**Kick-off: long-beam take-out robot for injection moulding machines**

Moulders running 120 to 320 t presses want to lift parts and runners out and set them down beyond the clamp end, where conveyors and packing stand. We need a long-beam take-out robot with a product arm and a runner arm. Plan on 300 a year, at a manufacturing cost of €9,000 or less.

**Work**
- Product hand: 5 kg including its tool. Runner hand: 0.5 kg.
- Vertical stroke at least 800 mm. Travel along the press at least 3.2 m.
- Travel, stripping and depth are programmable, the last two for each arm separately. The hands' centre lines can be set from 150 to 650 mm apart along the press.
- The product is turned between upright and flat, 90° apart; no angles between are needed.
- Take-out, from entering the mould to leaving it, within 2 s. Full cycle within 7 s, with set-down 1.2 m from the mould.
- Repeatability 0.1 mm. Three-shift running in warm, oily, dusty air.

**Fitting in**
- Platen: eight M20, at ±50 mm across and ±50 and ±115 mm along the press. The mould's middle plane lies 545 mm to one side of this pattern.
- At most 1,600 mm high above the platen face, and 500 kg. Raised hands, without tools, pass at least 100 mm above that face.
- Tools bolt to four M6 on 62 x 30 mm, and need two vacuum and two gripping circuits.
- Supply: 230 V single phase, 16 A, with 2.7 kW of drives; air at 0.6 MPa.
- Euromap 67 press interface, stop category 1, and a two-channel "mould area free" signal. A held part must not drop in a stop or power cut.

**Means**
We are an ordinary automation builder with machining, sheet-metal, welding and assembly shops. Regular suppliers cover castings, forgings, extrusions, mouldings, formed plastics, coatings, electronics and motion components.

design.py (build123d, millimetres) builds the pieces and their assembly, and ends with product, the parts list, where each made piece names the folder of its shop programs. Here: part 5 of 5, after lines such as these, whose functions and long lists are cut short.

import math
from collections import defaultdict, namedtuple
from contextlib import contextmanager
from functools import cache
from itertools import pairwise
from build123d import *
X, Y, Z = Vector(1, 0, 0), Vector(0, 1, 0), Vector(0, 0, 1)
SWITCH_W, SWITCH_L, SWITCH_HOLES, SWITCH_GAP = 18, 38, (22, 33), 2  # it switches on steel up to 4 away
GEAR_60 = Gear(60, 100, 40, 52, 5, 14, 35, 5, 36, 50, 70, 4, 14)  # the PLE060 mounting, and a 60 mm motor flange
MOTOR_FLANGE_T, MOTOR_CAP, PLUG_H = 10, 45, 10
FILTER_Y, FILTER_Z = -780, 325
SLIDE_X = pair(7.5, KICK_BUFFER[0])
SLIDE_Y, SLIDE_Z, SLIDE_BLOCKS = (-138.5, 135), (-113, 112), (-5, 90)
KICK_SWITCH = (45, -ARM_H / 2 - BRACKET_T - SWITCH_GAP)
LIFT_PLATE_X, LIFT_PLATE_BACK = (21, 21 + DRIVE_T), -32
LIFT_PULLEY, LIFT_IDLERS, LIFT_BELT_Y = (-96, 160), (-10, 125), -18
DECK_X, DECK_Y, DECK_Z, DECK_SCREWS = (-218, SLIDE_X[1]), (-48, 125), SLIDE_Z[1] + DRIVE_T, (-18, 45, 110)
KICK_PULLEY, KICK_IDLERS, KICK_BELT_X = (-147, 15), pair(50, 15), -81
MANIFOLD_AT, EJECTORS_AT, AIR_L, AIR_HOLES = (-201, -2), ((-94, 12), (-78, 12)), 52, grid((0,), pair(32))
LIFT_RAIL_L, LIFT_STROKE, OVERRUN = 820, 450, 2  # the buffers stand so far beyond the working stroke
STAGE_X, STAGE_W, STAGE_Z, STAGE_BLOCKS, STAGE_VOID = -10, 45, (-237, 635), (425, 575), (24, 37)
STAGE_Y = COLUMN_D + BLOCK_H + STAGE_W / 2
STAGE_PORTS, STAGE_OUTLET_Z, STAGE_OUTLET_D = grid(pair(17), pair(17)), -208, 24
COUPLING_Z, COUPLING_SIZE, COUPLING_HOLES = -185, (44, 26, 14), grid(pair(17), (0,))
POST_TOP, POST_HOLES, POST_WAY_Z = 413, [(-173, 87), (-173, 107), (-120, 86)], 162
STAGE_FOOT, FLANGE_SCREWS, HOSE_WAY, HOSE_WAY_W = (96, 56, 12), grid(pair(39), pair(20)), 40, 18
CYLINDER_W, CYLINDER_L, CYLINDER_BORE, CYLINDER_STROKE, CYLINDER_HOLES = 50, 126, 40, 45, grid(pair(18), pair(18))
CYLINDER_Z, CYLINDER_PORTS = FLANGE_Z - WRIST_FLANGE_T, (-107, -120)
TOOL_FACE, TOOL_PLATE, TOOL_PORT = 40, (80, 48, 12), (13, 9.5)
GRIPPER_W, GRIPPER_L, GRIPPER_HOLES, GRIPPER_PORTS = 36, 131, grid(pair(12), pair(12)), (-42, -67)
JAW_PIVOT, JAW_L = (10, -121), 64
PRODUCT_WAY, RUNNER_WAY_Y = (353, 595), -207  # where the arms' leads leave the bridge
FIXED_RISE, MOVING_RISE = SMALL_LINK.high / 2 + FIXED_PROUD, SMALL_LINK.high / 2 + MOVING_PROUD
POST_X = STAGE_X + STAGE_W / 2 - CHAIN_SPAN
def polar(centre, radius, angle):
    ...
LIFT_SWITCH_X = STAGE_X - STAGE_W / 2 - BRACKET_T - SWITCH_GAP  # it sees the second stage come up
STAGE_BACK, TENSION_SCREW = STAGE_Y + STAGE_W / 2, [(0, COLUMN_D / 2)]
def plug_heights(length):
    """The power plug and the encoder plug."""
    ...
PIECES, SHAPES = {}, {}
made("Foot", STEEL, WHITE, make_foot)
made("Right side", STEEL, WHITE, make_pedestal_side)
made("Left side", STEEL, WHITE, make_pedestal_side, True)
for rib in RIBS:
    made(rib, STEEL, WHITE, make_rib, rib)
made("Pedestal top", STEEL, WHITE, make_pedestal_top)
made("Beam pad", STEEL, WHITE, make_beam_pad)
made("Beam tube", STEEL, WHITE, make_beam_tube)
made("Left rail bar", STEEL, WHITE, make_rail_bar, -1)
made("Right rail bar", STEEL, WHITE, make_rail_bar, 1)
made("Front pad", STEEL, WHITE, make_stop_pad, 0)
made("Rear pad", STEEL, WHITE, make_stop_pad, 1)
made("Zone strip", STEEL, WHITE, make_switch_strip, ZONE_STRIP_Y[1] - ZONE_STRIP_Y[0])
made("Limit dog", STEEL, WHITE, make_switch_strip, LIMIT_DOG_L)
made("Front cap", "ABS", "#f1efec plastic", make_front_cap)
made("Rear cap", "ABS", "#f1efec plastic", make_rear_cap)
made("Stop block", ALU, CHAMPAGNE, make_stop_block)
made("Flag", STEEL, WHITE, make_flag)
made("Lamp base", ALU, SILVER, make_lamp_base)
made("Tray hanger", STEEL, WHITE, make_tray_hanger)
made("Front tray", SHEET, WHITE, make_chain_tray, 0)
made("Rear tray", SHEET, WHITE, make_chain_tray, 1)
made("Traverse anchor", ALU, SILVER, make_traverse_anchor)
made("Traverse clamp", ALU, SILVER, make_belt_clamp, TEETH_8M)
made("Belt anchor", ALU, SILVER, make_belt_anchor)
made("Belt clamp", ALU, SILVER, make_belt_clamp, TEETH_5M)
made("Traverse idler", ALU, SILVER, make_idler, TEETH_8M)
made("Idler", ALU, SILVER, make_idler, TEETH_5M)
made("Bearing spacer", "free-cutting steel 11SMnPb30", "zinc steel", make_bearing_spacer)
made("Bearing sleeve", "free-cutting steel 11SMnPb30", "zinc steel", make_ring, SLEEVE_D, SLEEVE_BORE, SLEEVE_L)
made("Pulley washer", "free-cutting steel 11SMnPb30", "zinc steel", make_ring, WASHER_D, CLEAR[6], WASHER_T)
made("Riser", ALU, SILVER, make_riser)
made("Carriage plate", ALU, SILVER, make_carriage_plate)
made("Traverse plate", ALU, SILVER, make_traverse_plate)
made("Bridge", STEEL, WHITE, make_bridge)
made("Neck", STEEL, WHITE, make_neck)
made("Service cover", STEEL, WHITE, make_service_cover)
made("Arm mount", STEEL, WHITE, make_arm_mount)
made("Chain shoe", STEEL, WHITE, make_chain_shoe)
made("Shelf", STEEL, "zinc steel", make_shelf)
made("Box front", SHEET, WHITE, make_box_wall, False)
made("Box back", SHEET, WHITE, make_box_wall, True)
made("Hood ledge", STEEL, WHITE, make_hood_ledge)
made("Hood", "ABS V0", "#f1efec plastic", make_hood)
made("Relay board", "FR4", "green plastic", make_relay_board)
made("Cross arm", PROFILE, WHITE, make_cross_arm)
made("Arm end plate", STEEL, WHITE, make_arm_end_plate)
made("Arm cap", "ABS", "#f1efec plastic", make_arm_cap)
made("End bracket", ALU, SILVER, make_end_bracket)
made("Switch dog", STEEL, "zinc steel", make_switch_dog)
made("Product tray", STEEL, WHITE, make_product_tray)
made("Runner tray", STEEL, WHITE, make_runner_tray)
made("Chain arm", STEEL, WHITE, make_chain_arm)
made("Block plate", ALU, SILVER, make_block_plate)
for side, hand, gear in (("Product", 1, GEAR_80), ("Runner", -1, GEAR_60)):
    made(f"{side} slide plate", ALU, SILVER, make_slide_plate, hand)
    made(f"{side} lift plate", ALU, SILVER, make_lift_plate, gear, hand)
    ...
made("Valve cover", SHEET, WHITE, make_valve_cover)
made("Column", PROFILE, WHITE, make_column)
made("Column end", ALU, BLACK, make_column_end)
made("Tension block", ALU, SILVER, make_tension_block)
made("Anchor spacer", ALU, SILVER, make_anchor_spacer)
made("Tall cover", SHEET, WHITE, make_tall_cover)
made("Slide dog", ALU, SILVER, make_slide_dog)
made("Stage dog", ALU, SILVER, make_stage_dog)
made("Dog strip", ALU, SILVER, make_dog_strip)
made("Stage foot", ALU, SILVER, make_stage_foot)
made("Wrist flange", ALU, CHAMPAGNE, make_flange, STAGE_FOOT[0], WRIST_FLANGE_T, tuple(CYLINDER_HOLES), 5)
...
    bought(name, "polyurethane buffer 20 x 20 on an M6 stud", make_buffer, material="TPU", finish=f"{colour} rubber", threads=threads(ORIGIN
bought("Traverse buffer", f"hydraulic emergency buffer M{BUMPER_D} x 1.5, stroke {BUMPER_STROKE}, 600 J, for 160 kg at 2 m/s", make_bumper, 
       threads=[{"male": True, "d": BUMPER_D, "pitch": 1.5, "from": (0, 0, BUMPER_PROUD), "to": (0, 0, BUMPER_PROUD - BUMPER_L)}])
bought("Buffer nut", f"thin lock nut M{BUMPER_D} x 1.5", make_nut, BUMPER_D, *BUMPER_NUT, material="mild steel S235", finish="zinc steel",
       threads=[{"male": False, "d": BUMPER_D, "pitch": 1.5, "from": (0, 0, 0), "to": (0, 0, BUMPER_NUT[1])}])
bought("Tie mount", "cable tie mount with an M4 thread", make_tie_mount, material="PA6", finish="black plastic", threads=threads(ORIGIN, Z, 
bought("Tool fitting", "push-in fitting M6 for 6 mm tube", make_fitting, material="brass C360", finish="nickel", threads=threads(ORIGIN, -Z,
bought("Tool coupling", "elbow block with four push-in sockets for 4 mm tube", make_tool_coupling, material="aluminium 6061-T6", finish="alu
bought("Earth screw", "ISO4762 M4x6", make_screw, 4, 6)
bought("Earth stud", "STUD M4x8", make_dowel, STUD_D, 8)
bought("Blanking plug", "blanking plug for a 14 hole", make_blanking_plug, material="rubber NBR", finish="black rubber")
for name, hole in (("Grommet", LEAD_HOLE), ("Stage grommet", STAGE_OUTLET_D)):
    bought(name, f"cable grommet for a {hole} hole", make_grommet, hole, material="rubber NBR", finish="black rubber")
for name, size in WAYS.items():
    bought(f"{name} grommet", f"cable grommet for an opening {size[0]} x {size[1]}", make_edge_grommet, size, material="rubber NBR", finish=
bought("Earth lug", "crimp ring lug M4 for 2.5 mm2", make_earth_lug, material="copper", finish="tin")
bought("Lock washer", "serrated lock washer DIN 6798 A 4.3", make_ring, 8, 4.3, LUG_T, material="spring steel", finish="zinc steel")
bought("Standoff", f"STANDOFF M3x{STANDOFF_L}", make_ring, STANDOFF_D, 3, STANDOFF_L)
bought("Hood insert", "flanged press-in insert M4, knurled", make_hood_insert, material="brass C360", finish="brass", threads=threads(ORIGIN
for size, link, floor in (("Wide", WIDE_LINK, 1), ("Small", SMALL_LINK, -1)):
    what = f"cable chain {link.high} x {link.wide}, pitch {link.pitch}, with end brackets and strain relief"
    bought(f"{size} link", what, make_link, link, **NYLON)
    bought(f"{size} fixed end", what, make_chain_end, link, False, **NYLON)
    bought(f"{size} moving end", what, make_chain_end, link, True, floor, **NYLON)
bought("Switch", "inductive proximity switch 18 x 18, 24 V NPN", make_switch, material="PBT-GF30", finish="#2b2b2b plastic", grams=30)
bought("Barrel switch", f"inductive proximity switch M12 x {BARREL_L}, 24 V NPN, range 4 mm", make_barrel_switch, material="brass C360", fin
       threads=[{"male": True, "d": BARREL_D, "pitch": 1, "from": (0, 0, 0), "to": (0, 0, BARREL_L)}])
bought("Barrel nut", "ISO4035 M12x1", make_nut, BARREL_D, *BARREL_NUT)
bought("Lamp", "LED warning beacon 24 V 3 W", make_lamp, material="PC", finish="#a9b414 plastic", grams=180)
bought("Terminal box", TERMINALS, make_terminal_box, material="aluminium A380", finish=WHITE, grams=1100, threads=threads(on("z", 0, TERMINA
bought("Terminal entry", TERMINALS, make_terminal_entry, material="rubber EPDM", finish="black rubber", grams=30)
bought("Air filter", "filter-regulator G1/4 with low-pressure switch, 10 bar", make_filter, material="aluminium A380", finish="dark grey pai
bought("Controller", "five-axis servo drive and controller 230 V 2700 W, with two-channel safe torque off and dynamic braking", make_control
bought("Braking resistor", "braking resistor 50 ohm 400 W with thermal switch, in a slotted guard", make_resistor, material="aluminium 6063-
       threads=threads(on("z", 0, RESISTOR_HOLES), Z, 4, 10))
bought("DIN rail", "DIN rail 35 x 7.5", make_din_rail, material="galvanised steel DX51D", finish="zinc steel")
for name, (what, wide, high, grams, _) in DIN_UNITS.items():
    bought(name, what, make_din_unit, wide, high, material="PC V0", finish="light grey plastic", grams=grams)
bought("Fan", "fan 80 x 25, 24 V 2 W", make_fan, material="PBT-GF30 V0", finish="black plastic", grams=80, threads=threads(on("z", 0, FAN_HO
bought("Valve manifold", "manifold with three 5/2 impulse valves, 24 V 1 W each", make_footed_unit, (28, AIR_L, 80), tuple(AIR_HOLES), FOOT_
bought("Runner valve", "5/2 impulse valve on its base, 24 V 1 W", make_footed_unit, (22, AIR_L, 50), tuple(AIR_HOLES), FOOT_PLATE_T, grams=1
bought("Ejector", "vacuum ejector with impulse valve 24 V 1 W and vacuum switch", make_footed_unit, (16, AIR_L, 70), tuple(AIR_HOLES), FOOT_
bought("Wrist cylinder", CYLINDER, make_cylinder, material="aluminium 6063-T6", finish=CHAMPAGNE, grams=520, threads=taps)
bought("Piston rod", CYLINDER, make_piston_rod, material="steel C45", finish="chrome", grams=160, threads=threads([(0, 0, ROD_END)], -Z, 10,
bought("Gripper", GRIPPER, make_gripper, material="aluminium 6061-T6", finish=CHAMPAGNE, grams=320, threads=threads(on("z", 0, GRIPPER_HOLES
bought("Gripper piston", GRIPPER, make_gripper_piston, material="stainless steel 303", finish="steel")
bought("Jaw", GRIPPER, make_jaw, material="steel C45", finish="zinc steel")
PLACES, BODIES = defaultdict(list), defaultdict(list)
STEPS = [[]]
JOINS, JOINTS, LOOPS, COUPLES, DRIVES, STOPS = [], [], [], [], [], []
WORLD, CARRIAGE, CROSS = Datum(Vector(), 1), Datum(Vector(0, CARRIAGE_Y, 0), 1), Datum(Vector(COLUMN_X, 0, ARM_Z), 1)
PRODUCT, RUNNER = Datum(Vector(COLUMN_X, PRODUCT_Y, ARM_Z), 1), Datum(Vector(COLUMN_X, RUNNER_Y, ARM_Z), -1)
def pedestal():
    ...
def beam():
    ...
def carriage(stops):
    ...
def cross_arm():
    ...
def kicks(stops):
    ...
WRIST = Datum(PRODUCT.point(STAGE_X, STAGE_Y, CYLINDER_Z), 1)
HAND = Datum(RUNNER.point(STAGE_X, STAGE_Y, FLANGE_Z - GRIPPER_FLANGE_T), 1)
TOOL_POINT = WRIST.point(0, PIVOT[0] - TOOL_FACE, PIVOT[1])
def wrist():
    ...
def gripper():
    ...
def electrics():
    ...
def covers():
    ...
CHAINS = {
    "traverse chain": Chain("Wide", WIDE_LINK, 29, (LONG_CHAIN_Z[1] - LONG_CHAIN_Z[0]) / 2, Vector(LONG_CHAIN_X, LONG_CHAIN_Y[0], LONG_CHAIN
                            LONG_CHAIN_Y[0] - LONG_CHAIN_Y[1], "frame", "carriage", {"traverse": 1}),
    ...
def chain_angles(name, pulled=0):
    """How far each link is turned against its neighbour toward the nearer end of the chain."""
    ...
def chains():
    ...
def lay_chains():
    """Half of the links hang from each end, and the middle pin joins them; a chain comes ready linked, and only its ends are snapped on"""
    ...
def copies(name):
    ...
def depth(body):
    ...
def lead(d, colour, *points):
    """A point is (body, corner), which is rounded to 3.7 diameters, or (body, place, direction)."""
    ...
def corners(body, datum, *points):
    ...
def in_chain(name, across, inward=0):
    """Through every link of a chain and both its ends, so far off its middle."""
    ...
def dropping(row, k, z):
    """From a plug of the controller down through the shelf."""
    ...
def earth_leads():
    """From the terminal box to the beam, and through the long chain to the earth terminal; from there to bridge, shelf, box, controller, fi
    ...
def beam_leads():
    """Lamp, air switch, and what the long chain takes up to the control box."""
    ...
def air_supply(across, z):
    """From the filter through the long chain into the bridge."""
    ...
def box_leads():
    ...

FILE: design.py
def arm_leads(side, datum):
    """Motor, encoder and signal cables and the air, through the kick chain to the slide."""
    name, product = side.lower(), datum.hand > 0
    slide, lift, chain = f"{name} slide", MOTORS[f"{side} lift"], CHAINS[f"{name} kick chain"]
    kick_x, kick_y = KICK_PULLEY[0] - GEAR_60.size / 2 - PLUG_H, KICK_PULLEY[1]
    kick_z = [DECK_Z + GEAR_60.length - z for z in plug_heights(MOTORS["Kick"].length)]
    lift_x = [LIFT_PLATE_X[0] - lift.gear.length + x for x in plug_heights(lift.length)]
    lift_y, lift_z, valve_y = LIFT_PULLEY[0] + 13, LIFT_PULLEY[1] + lift.gear.size / 2 + PLUG_H / 2, MANIFOLD_AT[1] + AIR_L / 2
    if product:
        ends = [[(-233, 12, 0), (-233, 0, 357), (kick_x - 3.5, kick_y, 357), (kick_x - 3.5, kick_y, kick_z[0])],
                [(-241, 12, 0), (-241, 0, 368), (-182, kick_y, 368), (-182, kick_y, kick_z[1] + 14)],
                [(-226, 20, 0), (-226, 20, lift_z), (-226, -56, lift_z), (lift_x[0] - 6, lift_y, lift_z)],
                [(-234, 20, 0), (-234, 20, lift_z), (lift_x[1], -40, lift_z), (lift_x[1], lift_y, lift_z)],
                [(-234, 28, 0), (-234, 28, 150), (-234, 70, 150), (-196, 70, 150), (-196, valve_y, 150)],
                [(-243, 28, 0), (-243, 28, 195), (-243, 78, 195), (-193, 78, 195), (-193, valve_y, 195)]]
    else:
        ends = [[(-235, 92, 0), (-235, 92, kick_z[0]), (-235, kick_y, kick_z[0]), (kick_x, kick_y, kick_z[0])],
                [(-243, 92, 0), (-243, 92, kick_z[1]), (-243, kick_y, kick_z[1]), (kick_x, kick_y, kick_z[1])],
                [(-200, 100, 0), (-200, -35, lift_z), (lift_x[0], -62, lift_z), (lift_x[0], lift_y, lift_z)],
                [(-210, 100, 0), (-210, -35, lift_z), (lift_x[1], lift_y, lift_z)],
                [(-208, 108, 0), (-208, 108, 150), (-208, valve_y, 150)],
                [(-196, 108, 0), (-196, 108, 146), (-196, valve_y, 146)]]
    first = 3 if product else 5
    members = [("power", first, 7), ("encoder", first, 6), ("power", first + 1, 7), ("encoder", first + 1, 6), ("signal", first, 6), ("air", 0, 8)]
    found = []
    for k, ((row, number, d), end) in enumerate(zip(members, ends)):
        across, inward = 8 * (1 - k // 2), (-4.5, 4.5)[k % 2]
        if row == "air":
            start = air_supply(*((14, FILTER_Z - 10) if product else (28, FILTER_Z)))
        else:
            start = dropping(row, number, 594 + 9 * (number - 3))
        y, z = start[-1][1].Y, start[-1][1].Z
        inside = in_chain(f"{name} kick chain", X * across, inward)
        if product:
            x, height = PRODUCT_WAY[0] + across, PRODUCT_WAY[1] + inward
            out = [(100, y, z), (200, -214, height), (x, -214, height), (x, -290, height), (chain.fixed.X + across, -370, height)]
        else:
            out = [(100, y, z), (chain.fixed.X + across, RUNNER_WAY_Y + inward, z), (chain.fixed.X + across, RUNNER_WAY_Y + inward, chain.fixed.Z + inward)]
        left = datum.way(inside[-1][1] - datum.origin)
        turn = [(left.X, end[0][1], left.Z), (*end[0][:2], left.Z)]
        found.append(lead(d, "#3b78c3" if row == "air" else "black", *start, *corners("carriage", WORLD, *out), *inside, *corners(slide, datum, *turn, *end[1:])))
    over, switch_x = DECK_Z + 6, SLIDE_X[0] - 6
    kick_switch, lift_switch = Vector(switch_x, KICK_SWITCH[0], KICK_SWITCH[1] - SWITCH_L), Vector(LIFT_SWITCH_X - SWITCH_L, STAGE_Y, DECK_Z + SWITCH_W / 2)
    behind, under = SLIDE_Y[1] + 4, kick_switch.Z - 12
    found += [lead(3, "black", *corners(slide, datum, kick_switch, kick_switch - Z * 12, (switch_x, behind, under), (switch_x, behind, over), (-208, behind - 18, over), (-208, valve_y, over + 6))),
              lead(3, "black", *corners(slide, datum, lift_switch, lift_switch - X * 14, (-92, 57, lift_switch.Z), (-194, 57, lift_switch.Z), (-194, valve_y, lift_switch.Z)))]
    if product:  # air and leads of the two ejectors
        found += [lead(d, colour, *corners(slide, datum, (MANIFOLD_AT[0] + 14, -22, z), (-130, -22, z), (-118, -8, z), (EJECTORS_AT[0][0] - 8, -8, z))) for d, colour, z in ((6, "#3b78c3", 160), (4, "black", 175))]
    return found


def hand_leads(side, datum, hand):
    """From the valves through the lift chain and down inside the second stage."""
    name, product = side.lower(), datum.hand > 0
    slide, stage, valve_y = f"{name} slide", f"{name} second stage", MANIFOLD_AT[1] + AIR_L / 2
    if product:
        ports = [Vector(28, CYLINDER_W / 2 + 7, z) for z in CYLINDER_PORTS]
        members = [(6, "#7a1f2b", 90, ports[0]), (6, "#5a1a22", 270, ports[1]), (4, "black", None, Vector(15, CYLINDER_W / 2 + 2, -36)),
                   (4, "black", 150, None), (4, "black", 210, None), (4, "#3b78c3", 30, None), (4, "#3b78c3", 330, None)]
    else:
        ports = [Vector(GRIPPER_W / 2 + 6, 0, z) for z in GRIPPER_PORTS]
        members = [(6, "#3f9a36", 90, ports[0]), (6, "#5a4630", 270, ports[1]), (4, "black", None, Vector(GRIPPER_W / 2, 10, -22))]
    found = []
    for k, (d, colour, angle, port) in enumerate(members):
        inward, across = (0, 0) if angle is None else polar((0, 0), 5.5, math.radians(angle))
        x, y, z = POST_X + FIXED_RISE + inward, STAGE_Y + across, POST_WAY_Z + (inward if k < 5 else 6 * (k - 5))
        if k < 5:
            lane = MANIFOLD_AT[0] + across
            start = [(lane, valve_y, z), (lane, y, z), (x, y, z)]
        else:
            lane, ejector_y = EJECTORS_AT[k - 5][0] + 3, EJECTORS_AT[0][1] + AIR_L / 2
            start = [(lane, ejector_y, z), (lane, y, z), (x, y, z)]
        down = [(STAGE_X - inward, y, STAGE_OUTLET_Z - inward), (STAGE_X + HOSE_WAY - inward, y, STAGE_OUTLET_Z - inward)]
        flange = Vector(HOSE_WAY - inward, datum.hand * across, 0)
        if port is None:  # two grip lines and two suction lines end in the coupling, where the tool's own hoses plug in
            down, last = [(STAGE_X - inward, y, COUPLING_Z + across), (STAGE_X - inward, STAGE_BACK, COUPLING_Z + across)], []
        elif d == 6:
            last = [flange - Z * 4, port + X * 86, port] if product else [port + X * 53, port]
        else:
            last = [flange - Z * 12, port + Vector(25 if product else 14, 8 * product, 0), port]
        found.append(lead(d, colour, *corners(slide, datum, *start), *in_chain(f"{name} lift chain", datum.way(Y) * across, inward), *corners(stage, datum, *down), *corners(stage, hand, *last)))
    return found


def leads():
    return beam_leads() + earth_leads() + box_leads() + [c for side, datum, hand in (("Product", PRODUCT, WRIST), ("Runner", RUNNER, HAND)) for c in arm_leads(side, datum) + hand_leads(side, datum, hand)]


SHOW_STEP = 0.05


def show():
    """One cycle: both arms take out, the product is turned flat and set down beyond the press, and the robot returns."""
    pose, steps = {drive["joint"]: 0 for drive in DRIVES}, []

    def links():
        for name, chain in CHAINS.items():
            pulled = sum(pose[j] * k for j, k in chain.pull.items())
            for n, (now, drawn) in enumerate(zip(chain_angles(name, pulled), chain_angles(name)), 1):
                if n not in (1, chain.count):
                    yield f"{name} {n}", round(now - drawn, 3)

    def move(seconds, **to):
        start, count = pose.copy(), round(seconds / SHOW_STEP)
        for k in range(1, count + 1):
            eased = (1 - math.cos(math.pi * k / count)) / 2
            for name, value in to.items():
                axis = name.replace("_", " ")
                pose[axis] = round(start[axis] + (value - start[axis]) * eased, 2)
            steps.append({"move": {**pose, **dict(links())}, "seconds": SHOW_STEP, "steady": True})

    move(0.7, traverse=560, runner_kick=240, right_jaw=16)
    move(0.55, product_lift=LIFT_STROKE, runner_lift=LIFT_STROKE)
    move(0.25, product_kick=120, runner_kick=320)
    move(0.1, right_jaw=0)
    move(0.25, product_kick=0, runner_kick=240)
    move(0.55, product_lift=0, runner_lift=0)
    move(1.15, traverse=1920, wrist=90)
    move(0.3, product_lift=200, right_jaw=16)
    move(0.3, product_lift=0, right_jaw=0)
    move(1.6, traverse=0, wrist=0, runner_kick=0)
    return steps


if __name__ == "__main__":
    pedestal()
    carriage(beam())
    arm_ends = cross_arm()
    chains()
    kicks(arm_ends)
    wrist()
    gripper()
    electrics()
    lay_chains()
    covers()
    assembly = Compound(children=[
        *copies("Foot"),  # Foot
        *copies("Right side"),  # Right side
        *copies("Left side"),  # Left side
        *copies("Front rib"),  # Front rib
        *copies("Middle rib"),  # Middle rib
        *copies("Foot rib"),  # Foot rib
        *copies("Pedestal top"),  # Pedestal top
        *copies("Beam pad"),  # Beam pad
        *copies("Beam tube"),  # Beam tube
        *copies("Left rail bar"),  # Left rail bar
        *copies("Right rail bar"),  # Right rail bar
        *copies("Front pad"),  # Front pad
        *copies("Rear pad"),  # Rear pad
        *copies("Zone strip"),  # Zone strip
        *copies("Limit dog"),  # Limit dog
        *copies("Front cap"),  # Front cap
        *copies("Rear cap"),  # Rear cap
        *copies("Stop block"),  # Stop block
        *copies("Flag"),  # Flag
        *copies("Lamp base"),  # Lamp base
        *copies("Tray hanger"),  # Tray hanger
        *copies("Front tray"),  # Front tray
        *copies("Rear tray"),  # Rear tray
        *copies("Traverse anchor"),  # Traverse anchor
        *copies("Traverse clamp"),  # Traverse clamp
        *copies("Belt anchor"),  # Belt anchor
        *copies("Belt clamp"),  # Belt clamp
        *copies("Traverse idler"),  # Traverse idler
        *copies("Idler"),  # Idler
        *copies("Bearing spacer"),  # Bearing spacer
        *copies("Bearing sleeve"),  # Bearing sleeve
        *copies("Pulley washer"),  # Pulley washer
        *copies("Riser"),  # Riser
        *copies("Carriage plate"),  # Carriage plate
        *copies("Traverse plate"),  # Traverse plate
        *copies("Bridge"),  # Bridge
        *copies("Neck"),  # Neck
        *copies("Service cover"),  # Service cover
        *copies("Arm mount"),  # Arm mount
        *copies("Chain shoe"),  # Chain shoe
        *copies("Shelf"),  # Shelf
        *copies("Box front"),  # Box front
        *copies("Box back"),  # Box back
        *copies("Hood ledge"),  # Hood ledge
        *copies("Hood"),  # Hood
        *copies("Relay board"),  # Relay board
        *copies("Cross arm"),  # Cross arm
        *copies("Arm end plate"),  # Arm end plate
        *copies("Arm cap"),  # Arm cap
        *copies("End bracket"),  # End bracket
        *copies("Switch dog"),  # Switch dog
        *copies("Product tray"),  # Product tray
        *copies("Runner tray"),  # Runner tray
        *copies("Chain arm"),  # Chain arm
        *copies("Block plate"),  # Block plate
        *copies("Product slide plate"),  # Product slide plate
        *copies("Product lift plate"),  # Product lift plate
        *copies("Product deck"),  # Product deck
        *copies("Product slide cover"),  # Product slide cover
        *copies("Product chain post"),  # Product chain post
        *copies("Product chain horn"),  # Product chain horn
        *copies("Product second stage"),  # Product second stage
        *copies("Runner slide plate"),  # Runner slide plate
        *copies("Runner lift plate"),  # Runner lift plate
        *copies("Runner deck"),  # Runner deck
        *copies("Runner slide cover"),  # Runner slide cover
        *copies("Runner chain post"),  # Runner chain post
        *copies("Runner chain horn"),  # Runner chain horn
        *copies("Runner second stage"),  # Runner second stage
        *copies("Valve cover"),  # Valve cover
        *copies("Column"),  # Column
        *copies("Column end"),  # Column end
        *copies("Tension block"),  # Tension block
        *copies("Anchor spacer"),  # Anchor spacer
        *copies("Tall cover"),  # Tall cover
        *copies("Slide dog"),  # Slide dog
        *copies("Stage dog"),  # Stage dog
        *copies("Dog strip"),  # Dog strip
        *copies("Stage foot"),  # Stage foot
        *copies("Wrist flange"),  # Wrist flange
        *copies("Gripper flange"),  # Gripper flange
        *copies("Cheek"),  # Cheek
        *copies("Stop plate"),  # Stop plate
        *copies("Flip block"),  # Flip block
        *copies("Tool plate"),  # Tool plate
        *copies("Yoke"),  # Yoke
        *copies("Traverse rail"),  # Traverse rail
        *copies("Kick rail"),  # Kick rail
        *copies("Lift rail"),  # Lift rail
        *copies("Guide block"),  # Guide block
        *copies("Traverse motor"),  # Traverse motor
        *copies("Traverse rotor"),  # Traverse rotor
        *copies("Kick motor"),  # Kick motor
        *copies("Kick rotor"),  # Kick rotor
        *copies("Product lift motor"),  # Product lift motor
        *copies("Product lift rotor"),  # Product lift rotor
        *copies("Runner lift motor"),  # Runner lift motor
        *copies("Runner lift rotor"),  # Runner lift rotor
        *copies("Reducer 60"),  # Reducer 60
        *copies("Reducer 60 output"),  # Reducer 60 output
        *copies("Reducer 60 input"),  # Reducer 60 input
        *copies("Reducer 80"),  # Reducer 80
        *copies("Reducer 80 output"),  # Reducer 80 output
        *copies("Reducer 80 input"),  # Reducer 80 input
        *copies("Traverse belt"),  # Traverse belt
        *copies("Traverse belt bight"),  # Traverse belt bight
        *copies("Kick belt"),  # Kick belt
        *copies("Kick belt bight"),  # Kick belt bight
        *copies("Lift belt"),  # Lift belt
        *copies("Lift belt bight"),  # Lift belt bight
        *copies("Doubling belt"),  # Doubling belt
        *copies("Traverse pulley"),  # Traverse pulley
        *copies("Lift pulley"),  # Lift pulley
        *copies("Small pulley"),  # Small pulley
        *copies("Doubling pulley"),  # Doubling pulley
        *copies("Bearing inner"),  # Bearing inner
        *copies("Bearing outer"),  # Bearing outer
        *copies("Idler pin"),  # Idler pin
        *copies("Doubling pin"),  # Doubling pin
        *copies("Lock nut M10"),  # Lock nut M10
        *copies("Lock nut M5"),  # Lock nut M5
        *copies("Jam nut M10"),  # Jam nut M10
        *copies("Jam nut M6"),  # Jam nut M6
        *copies("Nut M4"),  # Nut M4
        *copies("Wide washer"),  # Wide washer
        *copies("Slot washer"),  # Slot washer
        *copies("Stop dowel"),  # Stop dowel
        *copies("Pivot pin"),  # Pivot pin
        *copies("Crank pin"),  # Crank pin
        *copies("Beam dowel"),  # Beam dowel
        *copies("Beam diamond pin"),  # Beam diamond pin
        *copies("Arm dowel"),  # Arm dowel
        *copies("Arm diamond pin"),  # Arm diamond pin
        *copies("Cheek dowel"),  # Cheek dowel
        *copies("Cheek diamond pin"),  # Cheek diamond pin
        *copies("Stop bolt 0"),  # Stop bolt 0
        *copies("Stop bolt 90"),  # Stop bolt 90
        *copies("Pivot bush"),  # Pivot bush
        *copies("Crank roller"),  # Crank roller
        *copies("Pillar"),  # Pillar
        *copies("Buffer"),  # Buffer
        *copies("Lift buffer"),  # Lift buffer
        *copies("Traverse buffer"),  # Traverse buffer
        *copies("Buffer nut"),  # Buffer nut
        *copies("Tie mount"),  # Tie mount
        *copies("Tool fitting"),  # Tool fitting
        *copies("Tool coupling"),  # Tool coupling
        *copies("Earth screw"),  # Earth screw
        *copies("Earth stud"),  # Earth stud
        *copies("Blanking plug"),  # Blanking plug
        *copies("Grommet"),  # Grommet
        *copies("Stage grommet"),  # Stage grommet
        *copies("Long chain grommet"),  # Long chain grommet
        *copies("Product grommet"),  # Product grommet
        *copies("Runner grommet"),  # Runner grommet
        *copies("Shelf grommet"),  # Shelf grommet
        *copies("Earth lug"),  # Earth lug
        *copies("Lock washer"),  # Lock washer
        *copies("Standoff"),  # Standoff
        *copies("Hood insert"),  # Hood insert
        *copies("Wide link"),  # Wide link
        *copies("Wide fixed end"),  # Wide fixed end
        *copies("Wide moving end"),  # Wide moving end
        *copies("Small link"),  # Small link
        *copies("Small fixed end"),  # Small fixed end
        *copies("Small moving end"),  # Small moving end
        *copies("Switch"),  # Switch
        *copies("Barrel switch"),  # Barrel switch
        *copies("Barrel nut"),  # Barrel nut
        *copies("Lamp"),  # Lamp
        *copies("Terminal box"),  # Terminal box
        *copies("Terminal entry"),  # Terminal entry
        *copies("Air filter"),  # Air filter
        *copies("Controller"),  # Controller
        *copies("Braking resistor"),  # Braking resistor
        *copies("DIN rail"),  # DIN rail
        *copies("Earth terminal"),  # Earth terminal
        *copies("Breaker"),  # Breaker
        *copies("Mains filter"),  # Mains filter
        *copies("Contactor"),  # Contactor
        *copies("Stop relay"),  # Stop relay
        *copies("Area relay"),  # Area relay
        *copies("Power supply"),  # Power supply
        *copies("Fan"),  # Fan
        *copies("Valve manifold"),  # Valve manifold
        *copies("Runner valve"),  # Runner valve
        *copies("Ejector"),  # Ejector
        *copies("Wrist cylinder"),  # Wrist cylinder
        *copies("Piston rod"),  # Piston rod
        *copies("Gripper"),  # Gripper
        *copies("Gripper piston"),  # Gripper piston
        *copies("Jaw"),  # Jaw
        *copies("Button screw M4x6"),  # Button screw M4x6
        *copies("Button screw M4x8"),  # Button screw M4x8
        *copies("Button screw M4x10"),  # Button screw M4x10
        *copies("Button screw M4x12"),  # Button screw M4x12
        *copies("Button screw M5x10"),  # Button screw M5x10
        *copies("Button screw M5x12"),  # Button screw M5x12
        *copies("Button screw M5x16"),  # Button screw M5x16
        *copies("Screw M3x8"),  # Screw M3x8
        *copies("Screw M3x25"),  # Screw M3x25
        *copies("Screw M4x10"),  # Screw M4x10
        *copies("Screw M4x12"),  # Screw M4x12
        *copies("Screw M4x16"),  # Screw M4x16
        *copies("Screw M4x20"),  # Screw M4x20
        *copies("Screw M5x12"),  # Screw M5x12
        *copies("Screw M5x16"),  # Screw M5x16
        *copies("Screw M5x20"),  # Screw M5x20
        *copies("Screw M5x25"),  # Screw M5x25
        *copies("Screw M5x35"),  # Screw M5x35
        *copies("Screw M5x50"),  # Screw M5x50
        *copies("Screw M6x20"),  # Screw M6x20
        *copies("Screw M6x25"),  # Screw M6x25
        *copies("Screw M6x30"),  # Screw M6x30
        *copies("Screw M6x35"),  # Screw M6x35
        *copies("Screw M6x40"),  # Screw M6x40
        *copies("Screw M6x55"),  # Screw M6x55
        *copies("Screw M6x60"),  # Screw M6x60
        *copies("Screw M6x70"),  # Screw M6x70
        *copies("Screw M8x20"),  # Screw M8x20
        *copies("Screw M8x35"),  # Screw M8x35
        *copies("Screw M10x20"),  # Screw M10x20
        *copies("Screw M12x25"),  # Screw M12x25
        *copies("Screw M12x35"),  # Screw M12x35
    ])

    product = {
        "name": "Long-beam take-out robot, five servo axes",
        "yearly": 300,
        "pieces": PIECES,
        "bodies": BODIES,
        "joins": JOINS,
        "joints": sorted(JOINTS, key=lambda j: depth(j["on"])),  # a servo slide's range runs from buffer to buffer
        "stops": STOPS,
        "loops": LOOPS,
        "couples": COUPLES,
        "drives": DRIVES,
        "tools": [{"on": "Tool plate-1", "at": tuple(TOOL_POINT), "payload_kg": 5}, {"on": "Gripper-1", "at": tuple(HAND.point(0, 0, JAW_PIVOT[1] - JAW_L)), "payload_kg": 0.5}],
        # 230 V, 16 A: socket, terminal box, long chain (red), breaker, mains filter; from there through the contactor to the drives, and to the 24 V supply.
        # Earth: from the terminal box to the beam and to the earth terminal; from there to a screw of its own on bridge, shelf and box, and to controller,
        # filter and supply; the slides take theirs through the motor cables.
        # 24 V, 5 A: controller, relay board, two safety relays, contactor, three brakes (0.5 A each), valves, switches, fan and lamp.
        # Controller plugs, from the left: 0 mains in and relay board; 1 traverse; 2 braking resistor, 24 V and pendant (grey);
        # 3 product kick; 4 product lift; 5 runner kick; 6 runner lift. Each axis has a power cable of 0.75 mm2 (11 A peak; with the brake pair
        # for traverse and lifts) and an encoder cable. Signal plugs 0 and 1 read the mould-zone flags, and 4 the home and far-end dogs; 3 and 5 serve each
        # slide's valves, home switches, vacuum switches and reed switches; 6 takes both channels of safe torque off, and the 24 V for brakes and valves.
        # Stop, category 1: the yellow cable brings two channels, each through the pendant's stop button, the press's stop and the press's guard, and
        # the pendant's reset button, to the stop relay. At once it takes RUN from the relay board: the press's enables fall, and the drives brake under power.
        # With the product upright, its lift then brakes at no more than 14.7 m/s2 at the hand.
        # After 0.5 s one contact cuts torque channel 1, contactor and valves, and the other torque channel 2 and the brakes. It closes again only on a press
        # of reset, and only if the contactor's mirror contact has closed. The button's second pair of contacts goes to the press, and stops that too.
        # If the mains fail, the brakes close and the drives short their motors. The encoders' limits end each stroke short of its buffers.
        # Over a limit dog the traverse runs at 1.3 m/s at most; if it comes on faster, or the encoder disagrees with the dog's edge, it brakes at peak torque.
        # Mould area free: the area relay closes only while both its channels do. One is wired from the switches, without the controller (both arms up,
        # or the carriage over the set-down strip); the other is the controller's, from the encoders. Its contacts give the press this signal, and lie in
        # series with the enable to close. The press cable (green) brings the interlock, lamp and air switch to the relay board.
        # Air, 6 bar: filter, one hose to each slide; the runner's valve works its gripper; the product's three work the wrist and two grip lines,
        # and its two ejectors the suction lines. The suction tool, with its hoses to the coupling and the tool fitting, belongs to the mould.
        # All valves are impulse valves and the air stays on, so grip and suction hold through a stop or a power cut.
        # A cable with several cores is drawn to one of its terminals
        "cables": leads(),
        "order": STEPS[0],
        "show": show(),
        "stands": False,
        "mounted": ["Foot-1"],
        "spec": {"grams": 405000, "volts": 230, "watts": 2700,
                 "flows": [{"of": "air", "bar": 0.8, "bore": 3, "in": tuple(TOOL_POINT + Vector(0, TOOL_PLATE[2] / 2, -TOOL_PLATE[1] / 2 - 8)), "out": tuple(TOOL_POINT + Y)}],  # suction
                 "loads": [{"on": "Tool plate-1", "newtons": 100, "way": (0, 0, -1), "at": tuple(TOOL_POINT)}]},  # the payload, lifted at 1 g
    }
